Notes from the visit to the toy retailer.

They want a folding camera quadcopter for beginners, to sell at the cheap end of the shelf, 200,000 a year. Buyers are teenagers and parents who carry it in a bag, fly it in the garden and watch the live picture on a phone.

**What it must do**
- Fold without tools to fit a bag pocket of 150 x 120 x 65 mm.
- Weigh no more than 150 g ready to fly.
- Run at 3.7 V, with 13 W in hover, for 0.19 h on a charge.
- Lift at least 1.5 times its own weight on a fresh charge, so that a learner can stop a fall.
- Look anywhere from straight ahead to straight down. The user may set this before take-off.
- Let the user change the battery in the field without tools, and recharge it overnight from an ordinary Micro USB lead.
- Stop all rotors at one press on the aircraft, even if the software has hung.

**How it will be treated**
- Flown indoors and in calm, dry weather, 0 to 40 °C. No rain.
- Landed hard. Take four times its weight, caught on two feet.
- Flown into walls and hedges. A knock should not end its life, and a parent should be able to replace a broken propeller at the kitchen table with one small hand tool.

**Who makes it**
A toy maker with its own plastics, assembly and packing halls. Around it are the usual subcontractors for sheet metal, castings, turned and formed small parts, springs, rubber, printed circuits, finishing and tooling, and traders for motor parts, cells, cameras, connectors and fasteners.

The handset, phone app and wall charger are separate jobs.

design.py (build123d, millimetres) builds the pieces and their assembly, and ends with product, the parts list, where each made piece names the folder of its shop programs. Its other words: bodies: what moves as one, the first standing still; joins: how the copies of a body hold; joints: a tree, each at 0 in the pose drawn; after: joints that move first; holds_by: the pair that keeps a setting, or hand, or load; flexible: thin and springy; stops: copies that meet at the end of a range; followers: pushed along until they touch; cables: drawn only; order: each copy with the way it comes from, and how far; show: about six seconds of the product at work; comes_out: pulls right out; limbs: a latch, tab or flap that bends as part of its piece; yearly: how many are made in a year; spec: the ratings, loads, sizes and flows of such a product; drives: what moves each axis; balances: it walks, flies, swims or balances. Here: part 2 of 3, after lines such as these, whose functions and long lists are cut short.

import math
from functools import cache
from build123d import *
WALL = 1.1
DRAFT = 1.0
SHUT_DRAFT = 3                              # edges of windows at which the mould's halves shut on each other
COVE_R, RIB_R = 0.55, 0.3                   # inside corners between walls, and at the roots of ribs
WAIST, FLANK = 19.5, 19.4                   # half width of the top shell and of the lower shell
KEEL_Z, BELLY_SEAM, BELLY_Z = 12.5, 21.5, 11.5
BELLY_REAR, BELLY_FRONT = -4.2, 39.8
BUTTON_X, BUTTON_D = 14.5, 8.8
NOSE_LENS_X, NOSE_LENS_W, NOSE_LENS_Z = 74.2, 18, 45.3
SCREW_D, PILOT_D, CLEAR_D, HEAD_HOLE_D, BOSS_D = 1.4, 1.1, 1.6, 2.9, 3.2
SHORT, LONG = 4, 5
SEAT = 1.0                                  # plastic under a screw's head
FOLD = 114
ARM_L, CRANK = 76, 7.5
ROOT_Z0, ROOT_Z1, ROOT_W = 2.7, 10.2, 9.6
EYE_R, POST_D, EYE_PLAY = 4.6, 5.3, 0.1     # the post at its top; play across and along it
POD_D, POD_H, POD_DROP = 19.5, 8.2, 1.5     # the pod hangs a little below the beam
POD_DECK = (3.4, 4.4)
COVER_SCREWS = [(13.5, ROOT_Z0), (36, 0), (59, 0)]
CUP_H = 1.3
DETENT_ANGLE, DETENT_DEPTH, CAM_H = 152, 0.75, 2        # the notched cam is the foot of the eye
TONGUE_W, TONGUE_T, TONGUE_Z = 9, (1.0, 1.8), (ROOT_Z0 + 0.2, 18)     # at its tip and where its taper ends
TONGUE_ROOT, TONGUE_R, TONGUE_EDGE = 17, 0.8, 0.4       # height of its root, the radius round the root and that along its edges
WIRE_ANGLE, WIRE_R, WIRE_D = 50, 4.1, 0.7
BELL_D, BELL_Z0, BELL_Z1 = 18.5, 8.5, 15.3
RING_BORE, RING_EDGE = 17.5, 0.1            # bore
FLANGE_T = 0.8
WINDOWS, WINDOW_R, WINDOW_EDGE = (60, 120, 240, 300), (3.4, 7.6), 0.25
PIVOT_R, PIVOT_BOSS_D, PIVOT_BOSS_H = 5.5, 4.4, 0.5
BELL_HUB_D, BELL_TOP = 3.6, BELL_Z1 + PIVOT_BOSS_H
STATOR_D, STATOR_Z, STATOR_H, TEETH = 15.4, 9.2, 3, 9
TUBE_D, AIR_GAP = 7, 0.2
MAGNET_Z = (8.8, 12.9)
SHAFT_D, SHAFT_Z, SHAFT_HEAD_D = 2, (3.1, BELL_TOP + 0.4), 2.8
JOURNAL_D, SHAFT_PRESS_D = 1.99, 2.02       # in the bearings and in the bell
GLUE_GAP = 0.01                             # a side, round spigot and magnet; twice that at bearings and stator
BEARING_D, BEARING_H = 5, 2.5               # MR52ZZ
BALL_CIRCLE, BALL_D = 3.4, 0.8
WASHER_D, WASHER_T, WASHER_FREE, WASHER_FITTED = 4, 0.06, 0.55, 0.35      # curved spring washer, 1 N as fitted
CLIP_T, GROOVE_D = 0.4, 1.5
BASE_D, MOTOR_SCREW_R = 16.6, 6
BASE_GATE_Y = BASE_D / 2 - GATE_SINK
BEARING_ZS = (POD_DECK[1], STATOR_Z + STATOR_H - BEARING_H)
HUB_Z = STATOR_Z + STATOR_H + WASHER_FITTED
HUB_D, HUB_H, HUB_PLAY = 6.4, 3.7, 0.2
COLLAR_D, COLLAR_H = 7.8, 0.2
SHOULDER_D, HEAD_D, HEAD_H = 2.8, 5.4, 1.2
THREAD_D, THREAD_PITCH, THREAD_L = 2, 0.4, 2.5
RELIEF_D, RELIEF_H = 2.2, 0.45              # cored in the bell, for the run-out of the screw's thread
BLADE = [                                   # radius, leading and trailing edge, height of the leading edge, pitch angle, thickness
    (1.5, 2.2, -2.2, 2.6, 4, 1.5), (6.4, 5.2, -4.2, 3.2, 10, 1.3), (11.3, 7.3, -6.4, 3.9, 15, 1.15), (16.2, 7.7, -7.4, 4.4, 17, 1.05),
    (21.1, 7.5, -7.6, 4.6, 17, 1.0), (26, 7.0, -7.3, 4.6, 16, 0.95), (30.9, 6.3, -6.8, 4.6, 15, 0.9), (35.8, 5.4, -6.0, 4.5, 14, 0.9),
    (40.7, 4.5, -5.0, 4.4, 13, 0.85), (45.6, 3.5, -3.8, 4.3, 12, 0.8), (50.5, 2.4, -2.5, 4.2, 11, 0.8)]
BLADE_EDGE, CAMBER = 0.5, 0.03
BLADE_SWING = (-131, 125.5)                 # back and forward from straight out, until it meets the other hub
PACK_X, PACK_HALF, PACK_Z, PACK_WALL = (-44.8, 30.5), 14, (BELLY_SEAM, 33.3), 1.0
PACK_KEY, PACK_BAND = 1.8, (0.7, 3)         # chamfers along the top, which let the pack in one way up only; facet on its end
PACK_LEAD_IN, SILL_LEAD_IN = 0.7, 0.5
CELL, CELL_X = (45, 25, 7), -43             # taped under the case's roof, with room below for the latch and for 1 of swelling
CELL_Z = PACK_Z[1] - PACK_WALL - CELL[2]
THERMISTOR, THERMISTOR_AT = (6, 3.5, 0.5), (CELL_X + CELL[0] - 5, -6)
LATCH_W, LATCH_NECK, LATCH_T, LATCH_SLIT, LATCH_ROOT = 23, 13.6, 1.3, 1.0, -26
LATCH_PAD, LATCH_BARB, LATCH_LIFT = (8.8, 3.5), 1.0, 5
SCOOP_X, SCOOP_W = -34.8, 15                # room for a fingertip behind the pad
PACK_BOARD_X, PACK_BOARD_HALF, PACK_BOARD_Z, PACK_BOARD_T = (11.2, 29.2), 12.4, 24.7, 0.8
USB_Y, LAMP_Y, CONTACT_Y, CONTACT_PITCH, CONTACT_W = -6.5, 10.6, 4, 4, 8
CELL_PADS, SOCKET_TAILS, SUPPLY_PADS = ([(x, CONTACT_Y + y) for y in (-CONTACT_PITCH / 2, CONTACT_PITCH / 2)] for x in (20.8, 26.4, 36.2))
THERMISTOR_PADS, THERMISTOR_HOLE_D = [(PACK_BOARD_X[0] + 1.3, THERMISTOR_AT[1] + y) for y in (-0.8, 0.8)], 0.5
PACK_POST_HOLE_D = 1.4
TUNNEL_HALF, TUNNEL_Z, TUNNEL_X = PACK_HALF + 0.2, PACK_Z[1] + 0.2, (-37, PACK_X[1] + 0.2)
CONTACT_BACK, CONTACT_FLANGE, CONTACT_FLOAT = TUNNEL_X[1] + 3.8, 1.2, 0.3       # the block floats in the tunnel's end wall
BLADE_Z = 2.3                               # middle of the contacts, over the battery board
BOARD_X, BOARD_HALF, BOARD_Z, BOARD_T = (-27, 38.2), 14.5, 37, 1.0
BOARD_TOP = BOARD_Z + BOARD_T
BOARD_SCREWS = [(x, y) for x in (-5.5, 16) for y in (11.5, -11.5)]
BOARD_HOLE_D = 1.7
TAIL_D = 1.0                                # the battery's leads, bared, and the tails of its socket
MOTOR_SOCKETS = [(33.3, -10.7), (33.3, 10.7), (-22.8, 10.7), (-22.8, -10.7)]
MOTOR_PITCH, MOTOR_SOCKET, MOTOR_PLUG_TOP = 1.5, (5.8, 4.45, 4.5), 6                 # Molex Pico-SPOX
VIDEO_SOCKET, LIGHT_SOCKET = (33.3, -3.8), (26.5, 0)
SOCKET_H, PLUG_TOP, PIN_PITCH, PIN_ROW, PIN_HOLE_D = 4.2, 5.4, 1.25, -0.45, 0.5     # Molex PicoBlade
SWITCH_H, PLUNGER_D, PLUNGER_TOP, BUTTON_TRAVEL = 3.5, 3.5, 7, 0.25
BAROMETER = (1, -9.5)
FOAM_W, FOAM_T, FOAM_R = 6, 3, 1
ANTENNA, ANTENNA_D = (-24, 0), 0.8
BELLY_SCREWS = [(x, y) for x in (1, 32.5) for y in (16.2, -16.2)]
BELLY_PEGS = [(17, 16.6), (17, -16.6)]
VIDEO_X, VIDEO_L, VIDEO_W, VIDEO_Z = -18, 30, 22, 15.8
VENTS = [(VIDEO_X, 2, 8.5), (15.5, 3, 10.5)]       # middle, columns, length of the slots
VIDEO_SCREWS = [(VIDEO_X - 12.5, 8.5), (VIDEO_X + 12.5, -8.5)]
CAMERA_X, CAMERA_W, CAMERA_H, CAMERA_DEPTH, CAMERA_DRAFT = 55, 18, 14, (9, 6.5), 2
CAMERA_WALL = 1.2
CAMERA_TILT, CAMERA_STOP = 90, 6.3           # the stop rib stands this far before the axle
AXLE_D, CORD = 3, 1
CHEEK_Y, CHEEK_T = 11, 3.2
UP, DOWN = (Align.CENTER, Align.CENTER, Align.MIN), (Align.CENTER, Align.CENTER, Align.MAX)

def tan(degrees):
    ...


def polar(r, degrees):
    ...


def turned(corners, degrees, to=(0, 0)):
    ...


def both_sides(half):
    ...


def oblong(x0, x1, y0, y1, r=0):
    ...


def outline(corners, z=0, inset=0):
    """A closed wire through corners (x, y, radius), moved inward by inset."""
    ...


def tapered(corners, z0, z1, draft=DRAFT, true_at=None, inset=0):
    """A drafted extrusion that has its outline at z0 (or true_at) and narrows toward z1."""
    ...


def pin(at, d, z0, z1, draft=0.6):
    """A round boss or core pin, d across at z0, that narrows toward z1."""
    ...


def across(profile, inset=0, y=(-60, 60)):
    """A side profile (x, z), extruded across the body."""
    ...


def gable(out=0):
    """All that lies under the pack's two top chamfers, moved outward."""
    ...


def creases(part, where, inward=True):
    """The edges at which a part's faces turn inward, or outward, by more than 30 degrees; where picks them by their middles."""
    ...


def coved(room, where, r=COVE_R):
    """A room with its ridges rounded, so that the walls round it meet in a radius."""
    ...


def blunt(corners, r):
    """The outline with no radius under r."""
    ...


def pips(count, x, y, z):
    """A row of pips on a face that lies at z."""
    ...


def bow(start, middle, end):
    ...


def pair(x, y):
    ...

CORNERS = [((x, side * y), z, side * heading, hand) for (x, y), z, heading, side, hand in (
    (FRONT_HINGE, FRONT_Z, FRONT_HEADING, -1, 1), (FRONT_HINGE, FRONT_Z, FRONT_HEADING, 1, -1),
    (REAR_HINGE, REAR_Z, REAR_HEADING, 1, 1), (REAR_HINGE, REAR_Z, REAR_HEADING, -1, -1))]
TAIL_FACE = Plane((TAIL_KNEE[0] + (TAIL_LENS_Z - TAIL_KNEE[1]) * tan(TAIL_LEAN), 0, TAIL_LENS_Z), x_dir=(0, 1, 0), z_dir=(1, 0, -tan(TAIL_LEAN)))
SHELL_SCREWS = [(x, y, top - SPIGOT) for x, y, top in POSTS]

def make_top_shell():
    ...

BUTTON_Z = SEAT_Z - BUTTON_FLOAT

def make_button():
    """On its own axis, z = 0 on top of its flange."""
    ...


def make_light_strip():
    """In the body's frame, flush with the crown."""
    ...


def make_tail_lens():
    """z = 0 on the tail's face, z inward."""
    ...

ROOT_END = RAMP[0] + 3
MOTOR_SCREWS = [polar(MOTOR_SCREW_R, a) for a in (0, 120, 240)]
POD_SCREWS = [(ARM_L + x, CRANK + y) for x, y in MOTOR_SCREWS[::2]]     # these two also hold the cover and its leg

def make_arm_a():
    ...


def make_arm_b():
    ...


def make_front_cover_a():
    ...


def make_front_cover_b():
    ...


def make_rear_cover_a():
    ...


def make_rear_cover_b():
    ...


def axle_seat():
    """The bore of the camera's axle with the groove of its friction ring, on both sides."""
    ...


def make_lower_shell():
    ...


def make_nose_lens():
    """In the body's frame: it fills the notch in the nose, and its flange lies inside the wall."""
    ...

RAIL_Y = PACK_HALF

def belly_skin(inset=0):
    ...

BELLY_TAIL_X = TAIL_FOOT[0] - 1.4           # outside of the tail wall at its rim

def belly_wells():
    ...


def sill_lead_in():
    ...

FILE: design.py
def ribbon_notch():
    return tapered(oblong(BELLY_FRONT - 3, BELLY_FRONT + 4, -4, 4), BELLY_SEAM - 2, BELLY_SEAM + 1, -3)


def belly_rooms():
    """The tray for the video board, and pockets beside it. The walls between them are the pack's rails, and carry screws and pegs.."""
    middle = lambda inset: tapered(oblong(-60, 60, -RAIL_Y, RAIL_Y), BELLY_SEAM + 2, BELLY_Z, DRAFT if inset else -0.55, BELLY_SEAM, inset)
    blocks = [tapered(oblong(x - half, x + half, -FLANK, FLANK), BELLY_SEAM + 2, BELLY_Z, -0.55, BELLY_SEAM)
              for spots, half in ((BELLY_SCREWS, POST_D / 2), (BELLY_PEGS, 0.8)) for x, y in spots if y > 0]
    rooms = [belly_skin(WALL) & middle(WALL), *(belly_skin(WALL) - middle(0) - blocks).solids()]
    return [coved(room, lambda at: at.Z < BELLY_SEAM) for room in rooms]


def make_belly_cover():
    with BuildPart() as cover:
        add(belly_skin())
        for side in (1, -1):                # cheeks for the camera's axle
            cheek = tapered(oblong(BELLY_FRONT - 2.5, CAMERA_X + 4, side * CHEEK_Y - CHEEK_T / 2, side * CHEEK_Y + CHEEK_T / 2), BELLY_SEAM, BELLY_Z, 0.55)
            add(cheek & across([(30, BELLY_Z + 1), (CAMERA_X + 2, BELLY_SEAM - 4), (CAMERA_X + 7, BELLY_SEAM + 1), (30, BELLY_SEAM + 1)]))
        fillet(creases(cover.part, lambda at: at.X > BELLY_FRONT - 3), COVE_R)
        add(belly_rooms(), mode=Mode.SUBTRACT)
        add([pin(at, BOSS_D, VIDEO_Z, BELLY_Z + WALL / 2, -1) for x, y in VIDEO_SCREWS for at in pair(x, y)])       # posts for the video board
        fillet(creases(cover.part, lambda at: at.Z < BELLY_Z + WALL + 0.1), RIB_R)
        add([pin(at, 1.45, BELLY_SEAM, BELLY_SEAM + 1.4, 3) for at in BELLY_PEGS])
        add([axle_seat(), ribbon_notch(), sill_lead_in(), *belly_wells()], mode=Mode.SUBTRACT)
        add([pin(at, CLEAR_D, BELLY_SEAM - 2, BELLY_SEAM + 1, 0) for at in BELLY_SCREWS], mode=Mode.SUBTRACT)
        add([pin(at, PILOT_D, VIDEO_Z, VIDEO_Z - 3.6, 0) for at in VIDEO_SCREWS], mode=Mode.SUBTRACT)
        with BuildSketch(Plane.XY.offset(BELLY_Z - 0.5)):       # vents
            for x, columns, length in VENTS:
                with Locations((x, 0)), GridLocations(length + 2, 3.4, columns, 6):
                    SlotOverall(length, 1.9)
        extrude(amount=2.5, mode=Mode.SUBTRACT)
    return cover.part


def camera_skin(depth, inset=0):
    """Half a camera housing: the seam on z = 0, y along the axle."""
    return tapered(oblong(-CAMERA_H / 2, CAMERA_H / 2, -CAMERA_W / 2, CAMERA_W / 2, 3), -inset, depth - inset, CAMERA_DRAFT, 0, inset)


def camera_half(depth):
    with BuildPart() as half:
        add(camera_skin(depth))
        fillet(half.faces().sort_by(Axis.Z)[-1].edges(), 1)
        Cylinder(AXLE_D / 2, 2 * (CHEEK_Y + CHEEK_T / 2), rotation=(90, 0, 0))
        split(bisect_by=Plane.XY)
        add(camera_skin(depth, CAMERA_WALL), mode=Mode.SUBTRACT)
    return half.part


def make_camera_front():
    depth = CAMERA_DEPTH[0]
    with BuildPart() as front:
        add(camera_half(depth))
        add(pin((0, 0), 9.7, depth - 0.5, depth + 1, 10))
        add(pin((0, 0), 7.1, depth - 1.5, depth + 1.5, 0), mode=Mode.SUBTRACT)
        for side in (1, -1):                # ribs that hold the module square
            add(tapered(oblong(-2.5, 2.5, *sorted((side * 4.35, side * 5.55))), 0, depth - 0.5, -0.55))
    return front.part


def make_camera_back():
    depth = CAMERA_DEPTH[1]
    with BuildPart() as back:
        add(camera_half(depth))
        slot = oblong(-0.7, 0.7, -3.5, 3.5)         # flared, so that the ribbon bends over no edge
        add([tapered(slot, depth - 2, depth, 0), tapered(slot, depth - 0.6, depth + 0.1, -45)], mode=Mode.SUBTRACT)
        for side in (1, -1):                # ribs with tabs that locate the front half
            add(tapered(oblong(*sorted((side * (CAMERA_H / 2 - 2.4), side * (CAMERA_H / 2 - 0.8))), -0.6, 0.6), 0, depth - 0.8, -0.55))
            add(tapered(oblong(*sorted((side * (CAMERA_H / 2 - 2.4), side * (CAMERA_H / 2 - CAMERA_WALL - 0.12))), -0.6, 0.6), 0, -1.2, 1))
        add(tapered(oblong(-CAMERA_STOP - 0.02, 1.2 - CAMERA_STOP, -3, 3), depth - 0.8, depth + 2.3, 0.55))      # lug: the stop of the downward view
    return back.part


def make_camera_module():
    with BuildPart() as module:
        Box(8.6, 8.6, 5, align=UP)
        with Locations((0, 0, 5)):
            Cylinder(3.5, CAMERA_DEPTH[0] + 1 - 5.3, align=UP)
        with Locations((0, 0, CAMERA_DEPTH[0] + 0.7)):
            Cone(1.2, 2.6, 0.6, align=DOWN, mode=Mode.SUBTRACT)
    return module.part


def make_video_board():
    with BuildPart() as board:
        with BuildSketch():
            RectangleRounded(VIDEO_L, VIDEO_W, 1)
            with Locations(*[(x - VIDEO_X, y) for x, y in VIDEO_SCREWS]):
                Circle(BOARD_HOLE_D / 2, mode=Mode.SUBTRACT)
        extrude(amount=1)
        for x, y, length, width, height in ((1, 2.5, 8, 8, 0.9), (-8.5, -3, 9, 11, 1.6), (13, 0.5, 3.4, 9, 1.2), (7, -6.5, 3.2, 5.5, 2.4), (8, 8, 3, 3, 1.3)):
            with Locations((x, y, 1)):      # encoder, Wi-Fi can, ribbon socket, supply socket, coil
                Box(length, width, height, align=UP)
    return board.part


def make_friction_ring():
    with BuildPart() as ring:
        Torus((AXLE_D + CORD) / 2, CORD / 2)
    return ring.part


# ---------------------------------------------------------------- motor
def make_motor_base():
    z0, top = POD_DECK[1], STATOR_Z + STATOR_H
    with BuildPart() as base:
        add(pin((0, 0), BASE_D, z0, z0 + 1))
        with Locations((-BASE_D / 2, 0, z0)):                   # notch for the leads
            Box(6.6, 3.4, 3, mode=Mode.SUBTRACT)
        add(tapered(oblong(-5, 5, BASE_GATE_Y, BASE_D), z0 + 2, z0 - 1, true_at=z0), mode=Mode.SUBTRACT)     # a flat for the gate's vestige
        add(pin((0, 0), TUBE_D + 0.9, z0, STATOR_Z))
        add(pin((0, 0), TUBE_D, STATOR_Z, top, 0))
        chamfer(base.edges().sort_by(Axis.Z)[-1], 0.2)
        for at, angle in zip(MOTOR_SCREWS, (0, 120, 240)):
            add(pin(at, 2.9, z0, POD_H - 0.2))
            add(tapered(turned(oblong(3, MOTOR_SCREW_R, -0.9, 0.9), angle), z0, POD_H - 0.6))
            add(pin(at, PILOT_D, z0, POD_H, 0), mode=Mode.SUBTRACT)
        add(pin((0, 0), BEARING_D - 0.7, z0, top, 0), mode=Mode.SUBTRACT)
        for z in BEARING_ZS:                # the bearings are bonded in, on a mandrel
            add(pin((0, 0), BEARING_D + 4 * GLUE_GAP, z, z + BEARING_H, 0), mode=Mode.SUBTRACT)
        chamfer([e for e in base.edges().filter_by(GeomType.CIRCLE) if abs(e.radius - BEARING_D / 2) < 0.1 and min(abs(e.arc_center.Z - z) for z in (z0, top)) < 0.01], 0.2)
    return base.part


def make_bearing_outer():
    with BuildPart() as ring:
        Cylinder(BEARING_D / 2, BEARING_H, align=UP)
        Cylinder(1.6, BEARING_H, align=UP, mode=Mode.SUBTRACT)
        with Locations((0, 0, 0), (0, 0, BEARING_H)):           # the shields lie back
            Cylinder(2.1, 0.3, mode=Mode.SUBTRACT)
        with Locations((0, 0, BEARING_H / 2)):                  # the row of balls
            Torus(BALL_CIRCLE / 2, BALL_D / 2)
    return ring.part


def make_bearing_inner():
    with BuildPart() as ring:
        Cylinder(1.55, BEARING_H, align=UP)
        Hole(SHAFT_D / 2)
        with Locations((0, 0, BEARING_H / 2)):
            Torus(BALL_CIRCLE / 2, BALL_D / 2 + 0.01, mode=Mode.SUBTRACT)
    return ring.part


def make_stator_core():
    with BuildPart() as core:
        with BuildSketch(Plane.XY.offset(STATOR_Z)):
            Circle(STATOR_D / 2)
            Circle(STATOR_D / 2 - 0.55, mode=Mode.SUBTRACT)
            with PolarLocations(STATOR_D / 2, TEETH, 180 / TEETH):
                Rectangle(2, 1, mode=Mode.SUBTRACT)
            with PolarLocations(5.7, TEETH):
                Rectangle(3.4, 1.3)
            Circle(4.3)
            Circle(TUBE_D / 2 + 2 * GLUE_GAP, mode=Mode.SUBTRACT)
        extrude(amount=STATOR_H)
    return core.part


def make_winding():
    with BuildPart() as coil:
        with BuildSketch(Plane.YZ.offset(4.45)):
            with Locations((0, STATOR_Z + STATOR_H / 2)):
                RectangleRounded(2.9, STATOR_H + 1.5, 1.1)
                Rectangle(1.3, STATOR_H, mode=Mode.SUBTRACT)
        extrude(amount=2.3)
    with BuildPart() as winding:
        with PolarLocations(0, TEETH):
            add(coil.part)
        with BuildSketch(Plane.XY.offset(STATOR_Z - 0.6)):      # the wire runs on from coil to coil
            Circle(5.2)
            Circle(4.7, mode=Mode.SUBTRACT)
        extrude(amount=0.4)
    return winding.part


def bell_windows():
    r0, r1 = WINDOW_R
    window = [(r0 - 1.5, 0, 1.3), (r1 - 0.35, -3.25, 1.5), (r1 + 0.2, 0, 5), (r1 - 0.35, 3.25, 1.5)]
    edge = BELL_Z1 - WINDOW_EDGE
    return [tapered(turned(window, angle), edge, MAGNET_Z[1] - 1, 2) + tapered(turned(window, angle), edge, BELL_Z1 + 0.01, -45) for angle in WINDOWS]


SPIGOT_D, FLANGE_Z, SPIGOT_EDGE = RING_BORE - 2 * GLUE_GAP, BELL_Z1 - FLANGE_T, 0.3


def bell_top_blank(stock=0):
    """With stock on the faces that are turned: spigot, flange, both ends of the hub and the blades' seats."""
    spigot, inner, hub = SPIGOT_D / 2 + stock, SPIGOT_D / 2 - 1, BELL_HUB_D / 2
    with BuildPart() as top:
        with BuildSketch(Plane.XZ):
            Polygon((0, HUB_Z - stock), (WASHER_D / 2 + 0.1, HUB_Z - stock), (WASHER_D / 2 + 0.2, BELL_Z1 - 1.2), (inner - 0.1, BELL_Z1 - 1.2), (inner, MAGNET_Z[1]),
                    (spigot - SPIGOT_EDGE, MAGNET_Z[1]), (spigot, MAGNET_Z[1] + SPIGOT_EDGE), (spigot, FLANGE_Z - stock), (BELL_D / 2, FLANGE_Z - stock),
                    (BELL_D / 2 - 0.02, BELL_Z1 - 0.4), (BELL_D / 2 - 0.45, BELL_Z1), (hub, BELL_Z1), (hub, BELL_TOP + stock), (0, BELL_TOP + stock), align=None)
        revolve(axis=Axis.Z)
        add(bell_windows(), mode=Mode.SUBTRACT)
        add([pin(polar(WINDOW_R[1] - 0.3, angle), 0.9, BELL_Z1 + 0.01, BELL_Z1 - 0.15, 20) for angle in (90, 270)], mode=Mode.SUBTRACT)     # dimples
        for x in (PIVOT_R, -PIVOT_R):
            add(pin((x, 0), PIVOT_BOSS_D, BELL_Z1 - 0.6, BELL_TOP + stock, 3))
            add(pin((x, 0), PIVOT_BOSS_D, BELL_Z1 - 0.6, BELL_TOP - THREAD_L, 3))
            add(pin((x, 0), RELIEF_D, BELL_TOP - RELIEF_H, BELL_TOP + 1, -3), mode=Mode.SUBTRACT)
    return top.part


def make_bell_top():
    """The finished bell is balanced with a dab of putty inside the spigot"""
    with BuildPart() as top:
        add(bell_top_blank())
        add(pin((0, 0), SHAFT_D, HUB_Z - 1, BELL_TOP + 1, 0), mode=Mode.SUBTRACT)
        add([pin((x, 0), THREAD_D, HUB_Z, BELL_TOP, 0) for x in (PIVOT_R, -PIVOT_R)], mode=Mode.SUBTRACT)
    return top.part


RING_L = FLANGE_Z - BELL_Z0


def make_flux_ring():
    with BuildPart() as ring:
        Cylinder(BELL_D / 2, RING_L, align=UP)
        Hole(RING_BORE / 2)
        chamfer(ring.edges().filter_by(GeomType.CIRCLE).group_by(Axis.Z)[-1], RING_EDGE)
    return ring.part


def make_magnet_ring():
    with BuildPart() as ring:
        with BuildSketch(Plane.XY.offset(MAGNET_Z[0])):
            Circle(RING_BORE / 2 - GLUE_GAP)
            Circle(STATOR_D / 2 + AIR_GAP, mode=Mode.SUBTRACT)
        extrude(amount=MAGNET_Z[1] - MAGNET_Z[0])
    return ring.part


GROOVE_Z = (POD_DECK[1] - CLIP_T, POD_DECK[1] + 0.05)


def shaft_profile(journal, press):
    """Half section (r, z) from the foot to the dimpled head, which stops the press and carries the bell's lift."""
    (foot, top), head = SHAFT_Z, SHAFT_HEAD_D / 2
    return [(0, foot), (JOURNAL_D / 2 - 0.2, foot), (journal / 2, foot + 0.2 + (journal - JOURNAL_D) / 2), (journal / 2, HUB_Z - 0.3), (press / 2, HUB_Z), (press / 2, BELL_TOP),
            (head, BELL_TOP), (head, top - 0.15), (head - 0.15, top), (0.75, top), (0.55, top - 0.15), (0, top - 0.15)]


def make_motor_shaft():
    with BuildPart() as shaft:
        with BuildSketch(Plane.XZ):
            Polygon(*shaft_profile(JOURNAL_D, SHAFT_PRESS_D), align=None)
        revolve(axis=Axis.Z)
        with BuildSketch(Plane.XY.offset(GROOVE_Z[0])):         # for a DIN 6799 clip
            Circle(SHAFT_D)
            Circle(GROOVE_D / 2, mode=Mode.SUBTRACT)
        extrude(amount=GROOVE_Z[1] - GROOVE_Z[0], mode=Mode.SUBTRACT)
    return shaft.part


def make_shaft_washer():
    """Drawn at its free height. Its belly rests on the inner ring and its rim lifts the hub, so that the clip bears with no end float.."""
    half, rise = WASHER_D / 2, WASHER_FREE - WASHER_T
    radius = (half ** 2 + rise ** 2) / (2 * rise)
    with BuildPart() as washer:
        with BuildSketch(Plane.XZ):
            with Locations((0, WASHER_T + radius)):
                Circle(radius + WASHER_T)
                Circle(radius, mode=Mode.SUBTRACT)
        extrude(amount=WASHER_D, both=True)
        Cylinder(half, 2 * WASHER_FREE + 0.2, mode=Mode.INTERSECT)
        Cylinder(SHAFT_D / 2 + 0.05, 2, mode=Mode.SUBTRACT)
    return washer.part


def make_shaft_clip():
    with BuildPart() as clip:
        with BuildSketch():
            Circle(2)
            Circle(GROOVE_D / 2, mode=Mode.SUBTRACT)
            Polygon((0, 0.64), (0, -0.64), (0.6, -0.64), (2.1, -1.0), (2.1, 1.0), (0.6, 0.64), align=None, mode=Mode.SUBTRACT)
        extrude(amount=CLIP_T)
    return clip.part


# ---------------------------------------------------------------- blades
def camber_line(row):
    """Leading edge, middle and trailing edge of a blade section."""
    x, lead, trail, z, pitch, _ = row
    drop = (lead - trail) * tan(pitch)
    return Vector(x, lead, z), Vector(x, (lead + trail) / 2, z - drop / 2 + CAMBER * (lead - trail)), Vector(x, trail, z - drop)


def blade_section(row):
    lead, middle, trail = camber_line(row)
    edge, half = Vector(0, 0, BLADE_EDGE / 2), Vector(0, 0, row[5] / 2)
    return Wire([bow(lead + edge, middle + half, trail + edge), Edge.make_line(trail + edge, trail - edge),
                 bow(trail - edge, middle - half, lead - edge), Edge.make_line(lead - edge, lead + edge)])


@cache
def plain_blade():
    """It turns anticlockwise, seen from above."""
    with BuildPart() as blade:
        add(Solid.make_loft([blade_section(row) for row in BLADE]))
        tip = BLADE[-1]
        for y, angle in ((tip[1], 55), (tip[2], -55)):          # corners of the tip
            with Locations(Location((tip[0], y, 0), angle)):
                Box(0.8, 5, 10, mode=Mode.SUBTRACT)
        root = Solid.make_loft([blade_section((x, lead - 0.3, trail + 0.3, z + COLLAR_H, *more)) for x, lead, trail, z, *more in BLADE[:2]])
        add(root & pin((0, 0), COLLAR_D, 0, HUB_H + 1, 0))
        hub = pin((0, 0), HUB_D, 0, HUB_H, 0)
        add(hub.fillet(0.3, [hub.edges().filter_by(GeomType.CIRCLE).sort_by(Axis.Z)[-1]]))
        add(pin((0, 0), SHOULDER_D + 0.2, -1, HUB_H + 1, 0), mode=Mode.SUBTRACT)
    return blade.part


def marked_blade(count):
    middle = camber_line(BLADE[1])[1]
    with BuildPart() as blade:
        add(plain_blade())
        add(pips(count, middle.X + 1, middle.Y, middle.Z + BLADE[1][5] / 2 + 0.2))
    return blade.part


def make_blade_a():
    return marked_blade(1)


def make_blade_b():
    return mirror(marked_blade(2), Plane.XZ)


SCREW_TOP = HUB_H + HUB_PLAY + HEAD_H
SOCKET_AF, SOCKET_DEPTH, DISH = 1.5, 1.4, (1.7, 0.25)


def blade_screw_profile(shank):
    """Half section (r, z) from tip to head; z = 0 where the shoulder seats on the bell."""
    under = HUB_H + HUB_PLAY
    return [(0, -THREAD_L), (shank / 2 - 0.15, -THREAD_L), (shank / 2, 0.2 - THREAD_L), (shank / 2, 0), (SHOULDER_D / 2, 0), (SHOULDER_D / 2, under), (HEAD_D / 2, under),
            (HEAD_D / 2, SCREW_TOP - 0.3), (HEAD_D / 2 - 0.3, SCREW_TOP), (DISH[0], SCREW_TOP), (DISH[0] - 0.2, SCREW_TOP - DISH[1]), (0, SCREW_TOP - DISH[1])]


def make_blade_screw():
    with BuildPart() as screw:
        with BuildSketch(Plane.XZ):
            Polygon(*blade_screw_profile(THREAD_D), align=None)
        revolve(axis=Axis.Z)
        with BuildSketch(Plane.XY.offset(SCREW_TOP)):
            RegularPolygon(SOCKET_AF / 2, 6, major_radius=False)
        extrude(amount=-SOCKET_DEPTH, mode=Mode.SUBTRACT)
    return screw.part


# ---------------------------------------------------------------- battery, in the body's frame
PACK_SEAM = PACK_Z[0] + PACK_WALL
PACK_PLAN = oblong(*PACK_X, -PACK_HALF, PACK_HALF, 1.5)
PACK_BOARD_PLAN = oblong(*PACK_BOARD_X, -PACK_BOARD_HALF, PACK_BOARD_HALF, 1)
PACK_BOARD_TOP = PACK_BOARD_Z + PACK_BOARD_T
PACK_POSTS = [(PACK_BOARD_X[0] + 1.6, y) for y in (-10.8, 10.8)]
PACK_NOTCHES = [(USB_Y, 8.4, 3.2), (CONTACT_Y, CONTACT_W + 0.3, 4.7), (LAMP_Y, 1.8, 1.6)]     # Micro USB socket, discharge socket, charge lamp: y, width, height over the board


def pack_skin(inset=0):
    (back, high), top = PACK_BAND, PACK_Z[1]
    tail, nose = PACK_X[0], PACK_X[1] - PACK_LEAD_IN
    ends = across([(tail - 9 * back, top - 10 * high), (tail + 2 * back, top + high), (nose - high, top + high), (nose + 10 * high, top - 10 * high)], inset)
    return tapered(blunt(PACK_PLAN, 1.9 * inset), PACK_SEAM - inset, top - inset, true_at=PACK_SEAM, inset=inset) & gable(-inset) & ends


def pack_notches():
    ends = [tapered(oblong(PACK_X[1] - 3, PACK_X[1] + 0.4, y - w / 2, y + w / 2), PACK_SEAM - 1, PACK_BOARD_TOP + h, SHUT_DRAFT, PACK_BOARD_TOP + h) for y, w, h in PACK_NOTCHES]
    return [*ends, tapered(oblong(PACK_X[0] - 30, PACK_X[0] + 3, -LATCH_NECK / 2 - 0.4, LATCH_NECK / 2 + 0.4), PACK_SEAM - 1, PACK_SEAM + 2.1, SHUT_DRAFT, PACK_SEAM)]


def make_battery_case():
    stop = CELL_X + CELL[0] + 0.4
    with BuildPart() as wall:               # a cross wall stops the cell in a crash; its leads pass a notch
        add(tapered(oblong(stop, stop + PACK_WALL, -PACK_HALF, PACK_HALF), CELL_Z, PACK_Z[1], -0.55))
        add(tapered(oblong(stop - 1, stop + 2, CONTACT_Y - 3.2, CONTACT_Y + 3.2), CELL_Z - 1, PACK_BOARD_TOP + 5), mode=Mode.SUBTRACT)
        add(pack_skin(PACK_WALL / 2), mode=Mode.INTERSECT)
    with BuildPart() as case:
        add(pack_skin())
        add([coved(pack_skin(PACK_WALL), lambda at: at.Z > CELL_Z + 3, PACK_WALL / 2), *pack_notches()], mode=Mode.SUBTRACT)
        add(wall.part)
        for y in (-11.5, -9.3, 9.3, 11.5):                      # grip ribs
            add(tapered(oblong(PACK_X[0] - 0.35, PACK_X[0] + 0.5, y - 0.45, y + 0.45), PACK_SEAM, PACK_SEAM + 4, 1.5))
    return case.part


def latch_plan():
    """Only its neck passes under the case's end wall."""
    end = PACK_X[0] + PACK_WALL + 0.4
    return both_sides([(LATCH_ROOT, LATCH_W / 2, 0), (end, LATCH_W / 2, 0.5), (end, LATCH_NECK / 2, 0), (PACK_X[0], LATCH_NECK / 2, 0)])

def make_battery_base():
    catch, floor = BELLY_TAIL_X + WALL + 0.25, PACK_Z[0]
    with BuildPart() as base:
        add(tapered(PACK_PLAN, PACK_SEAM, floor, 3))
        add(across([(PACK_X[1] - PACK_LEAD_IN - 1, floor - 1), (PACK_X[1] + 1, floor - 1), (PACK_X[1] + 1, floor + PACK_LEAD_IN + 1)]), mode=Mode.SUBTRACT)
        # The latch: a thicker tongue between two slits, with a barb on each side of the belly's scoop, and ridges and a pad for the finger
        add(tapered(oblong(PACK_X[0] - 1, LATCH_ROOT, -LATCH_W / 2 - LATCH_SLIT, LATCH_W / 2 + LATCH_SLIT), floor - 1, PACK_SEAM + 1, 0), mode=Mode.SUBTRACT)
        add(tapered(latch_plan(), floor, floor + LATCH_T, 0))
        add(across([(LATCH_ROOT, floor + LATCH_T), (LATCH_ROOT, PACK_SEAM), (LATCH_ROOT + 3, PACK_SEAM)], y=(-LATCH_W / 2, LATCH_W / 2)))
        for side in (1, -1):
            add(across([(catch, floor), (catch + 0.05, floor - LATCH_BARB), (catch + 0.7, floor - LATCH_BARB), (catch + 3.5, floor)],
                       y=sorted((side * (SCOOP_W / 2 + WALL + 0.5), side * LATCH_W / 2))))
        width, height = LATCH_PAD
        add(tapered(oblong(PACK_X[0] + 0.1, BELLY_TAIL_X - 0.3, -width / 2, width / 2, 0.4), floor, floor - height, 3))
        add([tapered(oblong(x - 0.5, x + 0.5, -width / 2, width / 2), floor, floor - 0.3, 30) for x in (catch, catch + 2)])
        for y in (-12.3, 12.3):             # lips that locate the case
            for x0, x1 in ((LATCH_ROOT + 1, LATCH_ROOT + 6), (PACK_X[1] - 9, PACK_X[1] - 2)):
                add(tapered(oblong(x0, x1, y - 0.55, y + 0.55), PACK_SEAM, PACK_SEAM + 1, 3))
        for (y, w, h), depth in zip(PACK_NOTCHES, (1.2, 2, 1.2)):       # these close the notches from below; the second carries the board's edge
            half = w / 2 - 0.1 + (h + PACK_BOARD_T) * tan(SHUT_DRAFT)
            add(tapered(oblong(PACK_X[1] - depth, PACK_X[1] - 0.1, y - half, y + half), PACK_SEAM, PACK_BOARD_Z))
        for at in PACK_POSTS:
            add(pin(at, 2.6, PACK_SEAM, PACK_BOARD_Z))
            add(pin(at, PACK_POST_HOLE_D - 0.1, PACK_BOARD_Z, PACK_BOARD_TOP + 0.6, 0))
    return base.part


def make_cell():
    with BuildPart() as cell:
        Box(*CELL, align=(Align.MIN, Align.CENTER, Align.MIN))
        fillet(cell.edges().filter_by(Axis.X), 2)
    return cell.part


def make_thermistor():
    """Taped under the cell."""
    with BuildPart() as film:
        Box(*THERMISTOR, align=DOWN)
    return film.part


def make_battery_board():
    with BuildPart() as board:
        with BuildSketch():
            add(Face(outline(PACK_BOARD_PLAN)))
            with Locations(*PACK_POSTS):
                Circle(PACK_POST_HOLE_D / 2, mode=Mode.SUBTRACT)
            with Locations(*CELL_PADS, *SOCKET_TAILS):
                Circle(TAIL_D / 2 + 0.1, mode=Mode.SUBTRACT)
            with Locations(*THERMISTOR_PADS):
                Circle(THERMISTOR_HOLE_D / 2, mode=Mode.SUBTRACT)
        extrude(amount=PACK_BOARD_T)
    return board.part


def make_battery_socket():
    """Its mouth on x = 0."""
    with BuildPart() as socket:
        Box(6, CONTACT_W, 4.5, align=(Align.MAX, Align.CENTER, Align.MIN))
        for y in (-CONTACT_PITCH / 2, CONTACT_PITCH / 2):       # slots with funnels
            slot = oblong(y - 0.3, y + 0.3, BLADE_Z - 1.4, BLADE_Z + 1.4)
            add([Plane.YZ * tapered(slot, -5, 0, 0), Plane.YZ * tapered(slot, -0.6, 0, -45)], mode=Mode.SUBTRACT)
        add([pin((x - PACK_X[1] + 0.1, y - CONTACT_Y), TAIL_D, 0, -PACK_BOARD_T - 0.6, 0) for x, y in SOCKET_TAILS])
    return socket.part


# ---------------------------------------------------------------- main board and what stands on it
BOARD_PLAN = oblong(*BOARD_X, -BOARD_HALF, BOARD_HALF, 1.5)
SOCKETS = [Location((x, y, BOARD_TOP), math.copysign(90, -x)) for x, y in MOTOR_SOCKETS]
VIDEO_AT = Location((*VIDEO_SOCKET, BOARD_TOP), -90)
LIGHT_AT = Location((*LIGHT_SOCKET, BOARD_TOP), 90)


def header_pins(place, ways):
    return [tuple((place * Pos((n - (ways - 1) / 2) * PIN_PITCH, PIN_ROW)).position)[:2] for n in range(ways)]


def make_main_board():
    with BuildPart() as board:
        with BuildSketch():
            add(Face(outline(BOARD_PLAN)))
            with Locations(*BOARD_SCREWS):
                Circle(BOARD_HOLE_D / 2, mode=Mode.SUBTRACT)
            with Locations(*SUPPLY_PADS):
                Circle(TAIL_D / 2 + 0.1, mode=Mode.SUBTRACT)
            with Locations(*header_pins(LIGHT_AT, 2), *header_pins(VIDEO_AT, 3)):
                Circle(PIN_HOLE_D / 2, mode=Mode.SUBTRACT)
            with Locations(ANTENNA):
                Circle(ANTENNA_D / 2, mode=Mode.SUBTRACT)
        extrude(amount=BOARD_T)
    return board.part


def make_contact_block():
    """Its face on x = 0. The flange bears on the tunnel's end wall and the back on two ribs; the main board keeps it in, and two leads join them."""
    height, back = BOARD_Z - CONTACT_FLOAT - PACK_BOARD_TOP, CONTACT_BACK - TUNNEL_X[1]
    corner = (Align.MIN, Align.CENTER, Align.MIN)
    with BuildPart() as block:
        Box(back, CONTACT_W, height, align=corner)
        with Locations((WALL + 0.2, 0, 0)):
            Box(back - WALL - 0.2, CONTACT_W + 2 * CONTACT_FLANGE, height, align=corner)
        for y in (-CONTACT_PITCH / 2, CONTACT_PITCH / 2):       # pointed blades
            blade = oblong(y - 0.3, y + 0.3, BLADE_Z - 1.2, BLADE_Z + 1.2)
            add([Plane.YZ * tapered(blade, -4, 0, 0), Plane.YZ * tapered(blade, -4, -4.6, 20)])
    return block.part


def make_motor_socket():
    """Molex Pico-SPOX header with its keyway."""
    length, width, height = MOTOR_SOCKET
    with BuildPart() as header:
        Box(length, width, height, align=UP)
        with Locations((0, 0, 1)):
            Box(length - 1.2, 2.4, height, align=UP, mode=Mode.SUBTRACT)
        with Locations((0, 1.4, 2)):
            Box(MOTOR_PITCH + 0.2, 0.8, height, align=UP, mode=Mode.SUBTRACT)
    return header.part


def make_motor_plug():
    length, _, height = MOTOR_SOCKET
    with BuildPart() as housing:
        with Locations((0, 0, 1)):
            Box(length - 1.17, 2.43, height - 0.9, align=UP)
        with Locations((0, 1.4, 2.2)):
            Box(MOTOR_PITCH, 0.6, height - 2.1, align=UP)
        with Locations((0, 0.24, height + 0.1)):
            Box(length, 2.92, MOTOR_PLUG_TOP - height - 0.1, align=UP)
    return housing.part


def socket(ways):
    """Molex PicoBlade header with its keyway."""
    with BuildPart() as header:
        Box(PIN_PITCH * ways + 1.75, 3.2, SOCKET_H, align=UP)
        with Locations((0, 0, 1)):
            Box(PIN_PITCH * ways + 0.75, 2.2, SOCKET_H, align=UP, mode=Mode.SUBTRACT)
        with Locations((0, 1.3, 2)):
            Box(PIN_PITCH * ways - 1, 1, SOCKET_H, align=UP, mode=Mode.SUBTRACT)
        add([pin(at, 0.32, 0, -BOARD_T - 0.8, 0) for at in header_pins(Location(), ways)])
    return header.part


def plug(ways):
    with BuildPart() as housing:
        with Locations((0, 0, 1)):
            Box(PIN_PITCH * ways + 0.78, 2.23, PLUG_TOP - 1, align=UP)
        with Locations((0, 1.3, 2.2)):
            Box(PIN_PITCH * ways - 1.2, 0.5, PLUG_TOP - 2.2, align=UP)
    return housing.part


def make_socket():
    return socket(3)


def make_plug():
    return plug(3)


def make_light_socket():
    return socket(2)


def make_light_plug():
    return plug(2)


def make_switch():
    with BuildPart() as switch:
        Box(6, 6, SWITCH_H, align=UP)
        add(pin((0, 0), PLUNGER_D + 0.1, 2 - BUTTON_TRAVEL, SWITCH_H, 0), mode=Mode.SUBTRACT)
    return switch.part


def make_plunger():
    with BuildPart() as plunger:
        add(pin((0, 0), PLUNGER_D, 2, PLUNGER_TOP, 0))
    return plunger.part


def make_barometer():
    with BuildPart() as sensor:
        Box(2, 2.5, 1, align=UP)
    return sensor.part


def make_barometer_foam():
    with BuildPart() as foam:
        with BuildSketch():
            RectangleRounded(FOAM_W, FOAM_W, FOAM_R)
        extrude(amount=FOAM_T)
    return foam.part


def make_nose_light():
    with BuildPart() as light:
        Box(1.8, 16, 2.3, align=(Align.MAX, Align.CENTER, Align.MIN))
    return light.part


def tapping_screw(length):
    with BuildPart() as screw:
        with BuildSketch(Plane.XZ):
            Polygon((0, -length), (0.15, -length), (SCREW_D / 2, 1.12 - length), (SCREW_D / 2, 0), (1.33, 0), (1.33, 0.67), (0.95, 1.16), (0, 1.16), align=None)
        revolve(axis=Axis.Z)
        with BuildSketch(Plane.XY.offset(1.16)):
            Rectangle(1.4, 0.35)
            Rectangle(0.35, 1.4)
        extrude(amount=-0.6, mode=Mode.SUBTRACT)
    return screw.part


def make_short_screw():
    return tapping_screw(SHORT)


def make_long_screw():
    return tapping_screw(LONG)


# ---------------------------------------------------------------- places
POSE = [(9, 36, 247), (126, 154, 314), (58, 45, 228), (116, 156, 332)]
FLIP = Rot(180, 0, 0)
ARMS = [Location((*hinge, z), heading) for hinge, z, heading, _ in CORNERS]
PODS = [arm * Pos(ARM_L, corner[3] * CRANK) for arm, corner in zip(ARMS, CORNERS)]
BELLS = [Location(pod.position, pose[0]) for pod, pose in zip(PODS, POSE)]
BLADES = [[Location((bell * Pos(x, 0, BELL_TOP)).position, angle) for x, angle in zip((PIVOT_R, -PIVOT_R), pose[1:])] for bell, pose in zip(BELLS, POSE)]
CAMERA = Location((CAMERA_X, 0, BELLY_SEAM), (0, 90, 0))
SHORT_SCREWS = ([pod * Pos(MOTOR_SCREWS[1][0], corner[3] * MOTOR_SCREWS[1][1], POD_DECK[0]) * FLIP for pod, corner in zip(PODS, CORNERS)]
                + [arm * Pos(x, corner[3] * CRANK, z + CUP_H) * FLIP for arm, corner in zip(ARMS, CORNERS) for x, z in COVER_SCREWS]
                + [Pos(x, y, BOARD_TOP) for x, y in BOARD_SCREWS] + [Pos(x, y, VIDEO_Z + 1) for x, y in VIDEO_SCREWS])
LONG_SCREWS = ([Pos(x, y, z - SEAT) * FLIP for x, y, z in SHELL_SCREWS] + [Pos(x, y, BELLY_SEAM - SEAT) * FLIP for x, y in BELLY_SCREWS]
               + [arm * Pos(x, corner[3] * y, POD_DECK[0] - SEAT) * FLIP for arm, corner in zip(ARMS, CORNERS) for x, y in POD_SCREWS])

if __name__ == "__main__":
    arm_a, arm_b, blade_a, blade_b, blade_screw = make_arm_a(), make_arm_b(), make_blade_a(), make_blade_b(), make_blade_screw()
    base, outer, inner, core, winding = make_motor_base(), make_bearing_outer(), make_bearing_inner(), make_stator_core(), make_winding()
    bell_top, flux_ring, magnet_ring, shaft = make_bell_top(), make_flux_ring(), make_magnet_ring(), make_motor_shaft()
    washer, clip, ring, header, housing = make_shaft_washer(), make_shaft_clip(), make_friction_ring(), make_motor_socket(), make_motor_plug()
    short_screw, long_screw = make_short_screw(), make_long_screw()
    assembly = Compound(children=[
        Location() * make_lower_shell(),  # Lower shell-1
        Location() * make_top_shell(),  # Top shell-1
        Location() * make_belly_cover(),  # Belly cover-1
        Pos(BUTTON_X, 0, BUTTON_Z) * make_button(),  # Button-1
        Location() * make_light_strip(),  # Light strip-1
        TAIL_FACE.location * make_tail_lens(),  # Tail lens-1
        Location() * make_nose_lens(),  # Nose lens-1
        Pos(NOSE_LENS_X, 0, NOSE_LENS_Z) * make_nose_light(),  # Nose light-1
        *[ARMS[k] * arm_a for k in (0, 2)],  # Arm A
        *[ARMS[k] * arm_b for k in (1, 3)],  # Arm B
        ARMS[0] * make_front_cover_a(),  # Front cover A-1
        ARMS[1] * make_front_cover_b(),  # Front cover B-1
        ARMS[2] * make_rear_cover_a(),  # Rear cover A-1
        ARMS[3] * make_rear_cover_b(),  # Rear cover B-1
        *[pod * base for pod in PODS],  # Motor base
        *[pod * Pos(0, 0, z) * outer for pod in PODS for z in BEARING_ZS],  # Bearing outer ring
        *[pod * Pos(0, 0, z) * inner for pod in PODS for z in BEARING_ZS],  # Bearing inner ring
        *[pod * core for pod in PODS],  # Stator core
        *[pod * winding for pod in PODS],  # Stator winding
        *[bell * bell_top for bell in BELLS],  # Bell top
        *[bell * Pos(0, 0, BELL_Z0) * flux_ring for bell in BELLS],  # Flux ring
        *[bell * magnet_ring for bell in BELLS],  # Magnet ring
        *[bell * shaft for bell in BELLS],  # Motor shaft
        *[bell * Pos(0, 0, HUB_Z - WASHER_FITTED) * washer for bell in BELLS],  # Shaft washer
        *[pod * Pos(0, 0, GROOVE_Z[0]) * clip for pod in PODS],  # Shaft clip
        *[place * blade_a for k in (0, 2) for place in BLADES[k]],  # Blade A
        *[place * blade_b for k in (1, 3) for place in BLADES[k]],  # Blade B
        *[place * blade_screw for places in BLADES for place in places],  # Blade screw
        Pos(0, 0, BOARD_Z) * make_main_board(),  # Main board-1
        Pos(TUNNEL_X[1], CONTACT_Y, PACK_BOARD_TOP) * make_contact_block(),  # Contact block-1
        Pos(BUTTON_X, 0, BOARD_TOP) * make_switch(),  # Switch-1
        Pos(BUTTON_X, 0, BOARD_TOP) * make_plunger(),  # Switch plunger-1
        Pos(*BAROMETER, BOARD_TOP) * make_barometer(),  # Barometer-1
        Pos(*BAROMETER, BOARD_TOP) * make_barometer_foam(),  # Barometer foam-1
        *[place * header for place in SOCKETS],  # Motor socket
        *[place * housing for place in SOCKETS],  # Motor plug
        VIDEO_AT * make_socket(),  # Socket-1
        VIDEO_AT * make_plug(),  # Plug-1
        LIGHT_AT * make_light_socket(),  # Light socket-1
        LIGHT_AT * make_light_plug(),  # Light plug-1
        Pos(VIDEO_X, 0, VIDEO_Z) * make_video_board(),  # Video board-1
        CAMERA * make_camera_front(),  # Camera front-1
        CAMERA * FLIP * make_camera_back(),  # Camera back-1
        CAMERA * make_camera_module(),  # Camera module-1
        *[Location((CAMERA_X, y, BELLY_SEAM), (90, 0, 0)) * ring for y in (CHEEK_Y, -CHEEK_Y)],  # Friction ring
        Location() * make_battery_base(),  # Battery base-1
        Location() * make_battery_case(),  # Battery case-1
        Pos(CELL_X, 0, CELL_Z) * make_cell(),  # Cell-1
        Pos(*THERMISTOR_AT, CELL_Z) * make_thermistor(),  # Thermistor-1
        Pos(0, 0, PACK_BOARD_Z) * make_battery_board(),  # Battery board-1
        Pos(PACK_X[1] - 0.1, CONTACT_Y, PACK_BOARD_TOP) * make_battery_socket(),  # Battery socket-1
        *[place * short_screw for place in SHORT_SCREWS],  # Short screw
        *[place * long_screw for place in LONG_SCREWS],  # Long screw
    ])


# ---------------------------------------------------------------- the product
NAMES = ["front right", "front left", "rear left", "rear right"]
ARM_COPIES = ["Arm A-1", "Arm B-1", "Arm A-2", "Arm B-2"]
COVER_COPIES = ["Front cover A-1", "Front cover B-1", "Rear cover A-1", "Rear cover B-1"]
BLADE_COPIES = [[f"Blade {'AB'[k % 2]}-{k // 2 * 2 + n}" for n in (1, 2)] for k in range(4)]
X, Y, Z, BACK, BELOW = [1, 0, 0], [0, 1, 0], [0, 0, 1], [-1, 0, 0], [0, 0, -1]


def nth(piece, k, each=1, after=0):
    """The copies of a piece that belong to corner k."""
    return [f"{piece}-{after + k * each + n + 1}" for n in range(each)]


def spot(place, x=0, y=0, z=0):
    return list((place * Pos(x, y, z)).position)


def put(copies, way=None, travel=20):
    return {"put": [copies] if isinstance(copies, str) else copies, **({"from": way, "travel": travel} if way else {})}


def moulded(folder, material="ABS", finish="#232325 plastic"):
    return {"folder": folder, "material": material, "finish": finish}


def bought(name, material, finish, grams):
    return {"bought": name, "material": material, "finish": finish, "grams": grams}


def short_way(degrees):
    return (degrees + 180) % 360 - 180


def stowed(k):
    """Rotor and blades turned so that both blades lie back along the arm, a little outward."""
    _, _, heading, hand = CORNERS[k]
    rotor = (heading + 90 - POSE[k][0] + 90) % 180 - 90
    along = heading + 180 - hand * 13
    return {f"{NAMES[k]} rotor": rotor, **{f"{NAMES[k]} blade {n}": short_way(along - POSE[k][n] - rotor) for n in (1, 2)}}


def flying(k):
    """The blades pulled straight."""
    return {f"{NAMES[k]} blade {n}": short_way(POSE[k][0] + 180 * (n - 1) - POSE[k][n]) for n in (1, 2)}


def lead(wires, route, d=WIRE_D):
    """Wires side by side along a route of (body, point, heading, step from wire to wire)."""
    return [{"d": d, "finish": finish, "through": [[body, list(Vector(point) + Vector(step) * (n - (len(wires) - 1) / 2)), list(Vector(way).normalized())] for body, point, way, step in route]}
            for n, finish in enumerate(wires)]


def motor_lead(k):
    """From the winding through the hollow arm, out beside the eye and in a slack loop to its plug, which passes both windows before the cover goes on."""
    (hx, hy), _, _, hand = CORNERS[k]
    side, pitch, (sx, sy) = math.copysign(1, hy), WIRE_D + 0.1, MOTOR_SOCKETS[k]
    turn = Rot(0, 0, CORNERS[k][2])
    local = lambda place, v: (place * Pos(v[0], hand * v[1], v[2])).position
    exit_at, tangent = polar(WIRE_R, WIRE_ANGLE), polar(pitch, WIRE_ANGLE + 90)
    in_arm = [((ARM_L - 6.2, CRANK, STATOR_Z - 0.8), (0, 0, -1), (0, pitch, 0)), ((ARM_L - 9, CRANK, 5.4), (-1, 0, 0), (0, pitch, 0)),
              ((COVER_SCREWS[2][0], CRANK + 2.1, 4.8), (-1, 0, 0), (0, 0, pitch)), ((COVER_SCREWS[1][0], CRANK + 2.1, 5.8), (-1, 0, 0), (0, 0, pitch)),
              ((ROOT_END + 3, CRANK + 2.1, 7), (-1, 0, 0), (0, 0, pitch)), ((COVER_SCREWS[0][0], CRANK + 2.1, 7), (-1, 0, 0), (0, 0, pitch)),
              ((*turned([(WIRE_R + 3, -2.2)], WIRE_ANGLE)[0], 5.4), (*polar(-1, WIRE_ANGLE), 0), (0, 0, pitch)),
              ((*exit_at, ROOT_Z1 - 0.4), (0, 0, 1), (*tangent, 0))]
    route = [(f"{NAMES[k]} arm", local(ARMS[k], point), local(turn, way), local(turn, step)) for point, way, step in in_arm]
    if k < 2:
        inside = [((hx + 8, side * 22, 48.6), (1, -side * 0.5, 0), (-0.4, -side * 0.7, 0)), ((hx + 12.5, side * 16, 49), (0, -side, 0), (-pitch, 0, 0)),
                  ((hx + 7.5, side * 11, 48.6), (-1, 0, 0), (0, side * pitch, 0))]
    else:
        inside = [((hx - 6.5, side * 19.5, 30.5), (-0.1, -side * 0.6, 1), (pitch, 0, 0)), ((hx - 6.5, side * 14.8, 35.6), (0, -side * 0.9, 1), (pitch, 0, 0)),
                  ((hx - 8.5, side * 11, 43), Z, (0.4, side * 0.7, 0)), ((hx - 3, side * 10.7, 48.4), X, (0, side * pitch, 0))]
    route += [("body", *point) for point in inside] + [("body", (sx, sy, BOARD_TOP + MOTOR_PLUG_TOP), BELOW, (0, side * MOTOR_PITCH, 0))]
    return lead(["red rubber", "white rubber", "black rubber"], route)


def corner_joints(k):
    hinge, z, _, hand = CORNERS[k]
    name, rear = NAMES[k], 3 - k
    after = stowed(k) | ({**stowed(rear), f"{NAMES[rear]} fold": FOLD} if k < 2 else {})
    return [{"name": f"{name} fold", "type": "hinge", "on": "body", "moves": f"{name} arm", "at": [*hinge, z + ROOT_Z0], "axis": [0, 0, -hand], "range": [0, FOLD],
             "holds_by": [f"{name} detent", ARM_COPIES[k]], "after": after, "lifted": True},
            {"name": f"{name} rotor", "type": "hinge", "on": f"{name} arm", "moves": f"{name} bell", "at": spot(PODS[k], z=STATOR_Z), "axis": Z},
            *[{"name": joint, "type": "hinge", "on": f"{name} bell", "moves": f"{name} wing {n + 1}", "at": spot(BLADES[k][n]), "axis": Z, "holds_by": "load",
               "range": sorted(straight + hand * end for end in BLADE_SWING), "after": {other: angle for other, angle in flying(k).items() if other != joint}}
              for n, (joint, straight) in enumerate(flying(k).items())]]


def corner_bodies(k):
    on_arm = [ARM_COPIES[k], COVER_COPIES[k], *nth("Bearing outer ring", k, 2), *nth("Short screw", k), *nth("Short screw", k, 3, 4), *nth("Long screw", k, 2, 10)]
    on_arm += [f"{piece}-{k + 1}" for piece in ("Motor base", "Stator core", "Stator winding")]
    on_bell = [f"{piece}-{k + 1}" for piece in ("Bell top", "Flux ring", "Magnet ring", "Motor shaft", "Shaft washer", "Shaft clip")]
    return {f"{NAMES[k]} arm": on_arm, f"{NAMES[k]} bell": on_bell + nth("Bearing inner ring", k, 2) + nth("Blade screw", k, 2),
            **{f"{NAMES[k]} wing {n + 1}": [BLADE_COPIES[k][n]] for n in (0, 1)}}


def corner_joins(k):
    n = k + 1
    return [[f"Flux ring-{n}", f"Bell top-{n}", "glue"], [f"Magnet ring-{n}", f"Flux ring-{n}", "glue"], [f"Motor shaft-{n}", f"Bell top-{n}", "press"],
            [f"Stator core-{n}", f"Motor base-{n}", "glue"], [f"Shaft clip-{n}", f"Motor shaft-{n}", "snap"],
            *[[ring, f"Motor base-{n}", "glue"] for ring in nth("Bearing outer ring", k, 2)],
            *[[screw, f"Bell top-{n}", "glue"] for screw in nth("Blade screw", k, 2)]]      # a weak thread locker, which the key undoes


def corner_steps(k):
    n, (low, high) = k + 1, zip(nth("Bearing outer ring", k, 2), nth("Bearing inner ring", k, 2))
    return [{"group": f"bell {n}", "steps": [put(f"Bell top-{n}"), put(f"Motor shaft-{n}", Z), put(f"Flux ring-{n}", BELOW), put(f"Magnet ring-{n}", BELOW), put(f"Shaft washer-{n}", BELOW)]},
            {"group": f"motor {n}", "steps": [put(f"Motor base-{n}"), put(list(low), BELOW), put(list(high), Z), put([f"Stator core-{n}", f"Stator winding-{n}"], Z),
                                              put(f"@bell {n}", Z), put(f"Shaft clip-{n}", [*polar(-1, CORNERS[k][2]), 0], 12)]},
            {"group": f"arm {n}", "steps": [put(ARM_COPIES[k]), put(f"@motor {n}", Z), put(nth("Short screw", k), BELOW), put(COVER_COPIES[k], BELOW),
                                            put(nth("Long screw", k, 2, 10) + nth("Short screw", k, 3, 4), BELOW)]}]


def detent(k):
    hinge, z, heading, hand = CORNERS[k]
    angle, tip, root = heading + hand * DETENT_ANGLE, z + TONGUE_Z[0], z + TONGUE_ROOT - TONGUE_R
    x, y = (a + b for a, b in zip(hinge, polar(EYE_R + 0.4, angle)))
    return {"name": f"{NAMES[k]} detent", "of": "Top shell-1", "box": [[x - TONGUE_W / 2 - 0.5, y - 1.45, tip - 0.5], [x + TONGUE_W / 2 + 0.5, y + 1.45, root]],
            "at": [x, y, root], "axis": [*polar(1, angle - 90), 0], "range": [0, 3.8]}


def everywhere(setting):
    return {joint: value for k in range(4) for joint, value in setting(k).items()}


def spun(turns):
    return everywhere(lambda k: {f"{NAMES[k]} rotor": CORNERS[k][3] * 360 * turns})


def folded(corners, part):
    return {f"{NAMES[k]} fold": FOLD * part for k in corners}


STOWED = everywhere(stowed)
STATOR = "wound motor stator 1503, 9 slots, 3500 rpm/V, 3.7 V 2.2 A"
product = {
    "name": "Folding brushless camera quadcopter",
    "yearly": 200000,
    "pieces": {
        "Lower shell": moulded("lower_shell"), "Top shell": moulded("top_shell", finish="#303032 plastic"), "Belly cover": moulded("belly_cover"),
        "Button": moulded("button", finish="#303032 plastic"),
        "Light strip": moulded("light_strip", "PC", "#12468f plastic"), "Tail lens": moulded("tail_lens", "PC", "#2a2a2d plastic"), "Nose lens": moulded("nose_lens", "PC", "clear"),
        "Arm A": moulded("arm_a"), "Arm B": moulded("arm_b"),
        "Front cover A": moulded("front_cover_a"), "Front cover B": moulded("front_cover_b"), "Rear cover A": moulded("rear_cover_a"), "Rear cover B": moulded("rear_cover_b"),
        "Blade A": moulded("blade_a", "PA6", "#3a3a3c plastic"), "Blade B": moulded("blade_b", "PA6", "#3a3a3c plastic"),
        "Blade screw": {"folder": "blade_screw", "material": "cold-heading steel C10C", "finish": "blackened steel",
                        "threads": [{"male": True, "d": THREAD_D, "pitch": THREAD_PITCH, "from": [0, 0, -THREAD_PITCH], "to": [0, 0, -THREAD_L]}]},
        "Motor base": moulded("motor_base", "PA6-GF30"),
        "Bell top": {"folder": "bell_top", "material": "aluminium A380", "finish": "aluminium",
                     "threads": [{"male": False, "d": THREAD_D, "pitch": THREAD_PITCH, "from": [x, 0, BELL_TOP - RELIEF_H], "to": [x, 0, BELL_TOP - THREAD_L]} for x in (PIVOT_R, -PIVOT_R)]},
        "Flux ring": {"folder": "flux_ring", "material": "mild steel S235", "finish": "nickel"},
        "Motor shaft": {"folder": "motor_shaft", "material": "stainless steel 420", "finish": "stainless steel"},
        "Stator core": bought(STATOR, "electrical steel M270-35A", "dark grey paint", 1.6),
        "Stator winding": bought(STATOR, "copper", "copper", 0.8),
        "Magnet ring": bought("bonded NdFeB ring magnet, 12 poles", "NdFeB", "dark grey paint", 1.0),
        "Bearing outer ring": bought("ball bearing MR52ZZ 2x5x2.5", "bearing steel 100Cr6", "steel", 0.13),
        "Bearing inner ring": bought("ball bearing MR52ZZ 2x5x2.5", "bearing steel 100Cr6", "steel", 0.06),
        "Shaft washer": {"bought": "curved spring washer 2.1x4x0.06, free height 0.55", "material": "stainless spring steel 301", "finish": "stainless steel", "flexible": True},
        "Shaft clip": {"bought": "DIN6799 1.5"},
        "Main board": {"folder": "main_board", "material": "FR4", "finish": "#1f4fa0 plastic"},
        "Contact block": bought("battery blade header with flange and 20 AWG leads, 2 poles, 4 mm pitch, 10 A", "PA6", "black plastic", 0.7),
        "Switch": bought("tactile switch 6x6x7, 1.6 N", "PA6", "black plastic", 0.25), "Switch plunger": bought("tactile switch 6x6x7, 1.6 N", "PA6", "black plastic", 0.05),
        "Barometer": bought("pressure sensor BMP280", "steel", "steel", 0.01),
        "Barometer foam": {"folder": "barometer_foam", "material": "foam", "finish": "black foam"},
        "Motor socket": bought("Molex Pico-SPOX header 87437, 3 ways, 2.5 A", "PA6", "white plastic", 0.14), "Motor plug": bought("Molex Pico-SPOX plug 87439, 3 ways, 2.5 A", "PA6", "white plastic", 0.09),
        "Socket": bought("Molex PicoBlade header 53047, 3 ways, 1 A", "PA6", "white plastic", 0.08), "Plug": bought("Molex PicoBlade plug 51021, 3 ways, 1 A", "PA6", "white plastic", 0.06),
        "Light socket": bought("Molex PicoBlade header 53047, 2 ways", "PA6", "white plastic", 0.06), "Light plug": bought("Molex PicoBlade plug 51021, 2 ways", "PA6", "white plastic", 0.04),
        "Nose light": bought("LED strip, two white LEDs with resistor, 3.7 V 0.1 W", "FR4", "white plastic", 0.15),
        "Video board": bought("Wi-Fi video transmitter module 3.7 V 0.8 W", "FR4", "black plastic", 2.6),
        "Camera module": bought("camera module 720p with lens and ribbon", "PC", "black plastic", 0.8),
        "Camera front": moulded("camera_front"), "Camera back": moulded("camera_back"),
        "Friction ring": {"bought": f"ORING {AXLE_D}x{CORD}"},
        "Battery base": moulded("battery_base"), "Battery case": moulded("battery_case"),
        "Cell": bought("lithium polymer pouch cell 702545, 3.7 V 750 mAh 25C", "aluminium", "aluminium", 16),
        "Thermistor": bought("NTC film thermistor 10k B3435 on leads", "PC", "#c8861e plastic", 0.03),
        "Battery board": {"folder": "battery_board", "material": "FR4", "finish": "#1d6b35 plastic"},
        "Battery socket": bought("battery blade socket, 2 poles, 4 mm pitch, 10 A", "PA6", "black plastic", 0.4),
        "Short screw": {"bought": f"TAPPING {SCREW_D}x{SHORT}"}, "Long screw": {"bought": f"TAPPING {SCREW_D}x{LONG}"},
    },
    "bodies": {"body": ["Lower shell-1"], **everywhere(corner_bodies),
               "camera": ["Camera front-1", "Camera back-1", "Camera module-1", "Friction ring-1", "Friction ring-2"],
               "battery": ["Battery base-1", "Battery case-1", "Cell-1", "Thermistor-1", "Battery board-1", "Battery socket-1"],
               "button": ["Button-1", "Switch plunger-1"]},
    "joins": [*[join for k in range(4) for join in corner_joins(k)],
              ["Light strip-1", "Top shell-1", "glue"], ["Tail lens-1", "Top shell-1", "glue"], ["Nose lens-1", "Lower shell-1", "glue"], ["Nose light-1", "Nose lens-1", "glue"],
              *[[part, "Main board-1", "solder"] for part in ("Switch-1", "Barometer-1", "Light socket-1", "Socket-1", *nth("Motor socket", 0, 4))],
              ["Barometer foam-1", "Main board-1", "glue"],     # by an adhesive stripe along two edges; its bare middle is squeezed over the sensor's port
              ["Light plug-1", "Light socket-1", "press"], ["Plug-1", "Socket-1", "press"],       # friction locks, pulled by hand
              *[[f"Motor plug-{n}", f"Motor socket-{n}", "press"] for n in range(1, 5)],
              ["Button-1", "Switch plunger-1", "rests"],
              ["Camera back-1", "Camera front-1", "glue"], ["Camera module-1", "Camera front-1", "glue"],
              ["Battery case-1", "Battery base-1", "weld"],     # ultrasonic, on a bead that melts away
              ["Cell-1", "Battery case-1", "glue"], ["Thermistor-1", "Cell-1", "glue"], ["Battery board-1", "Battery base-1", "glue"], ["Battery socket-1", "Battery board-1", "solder"]],
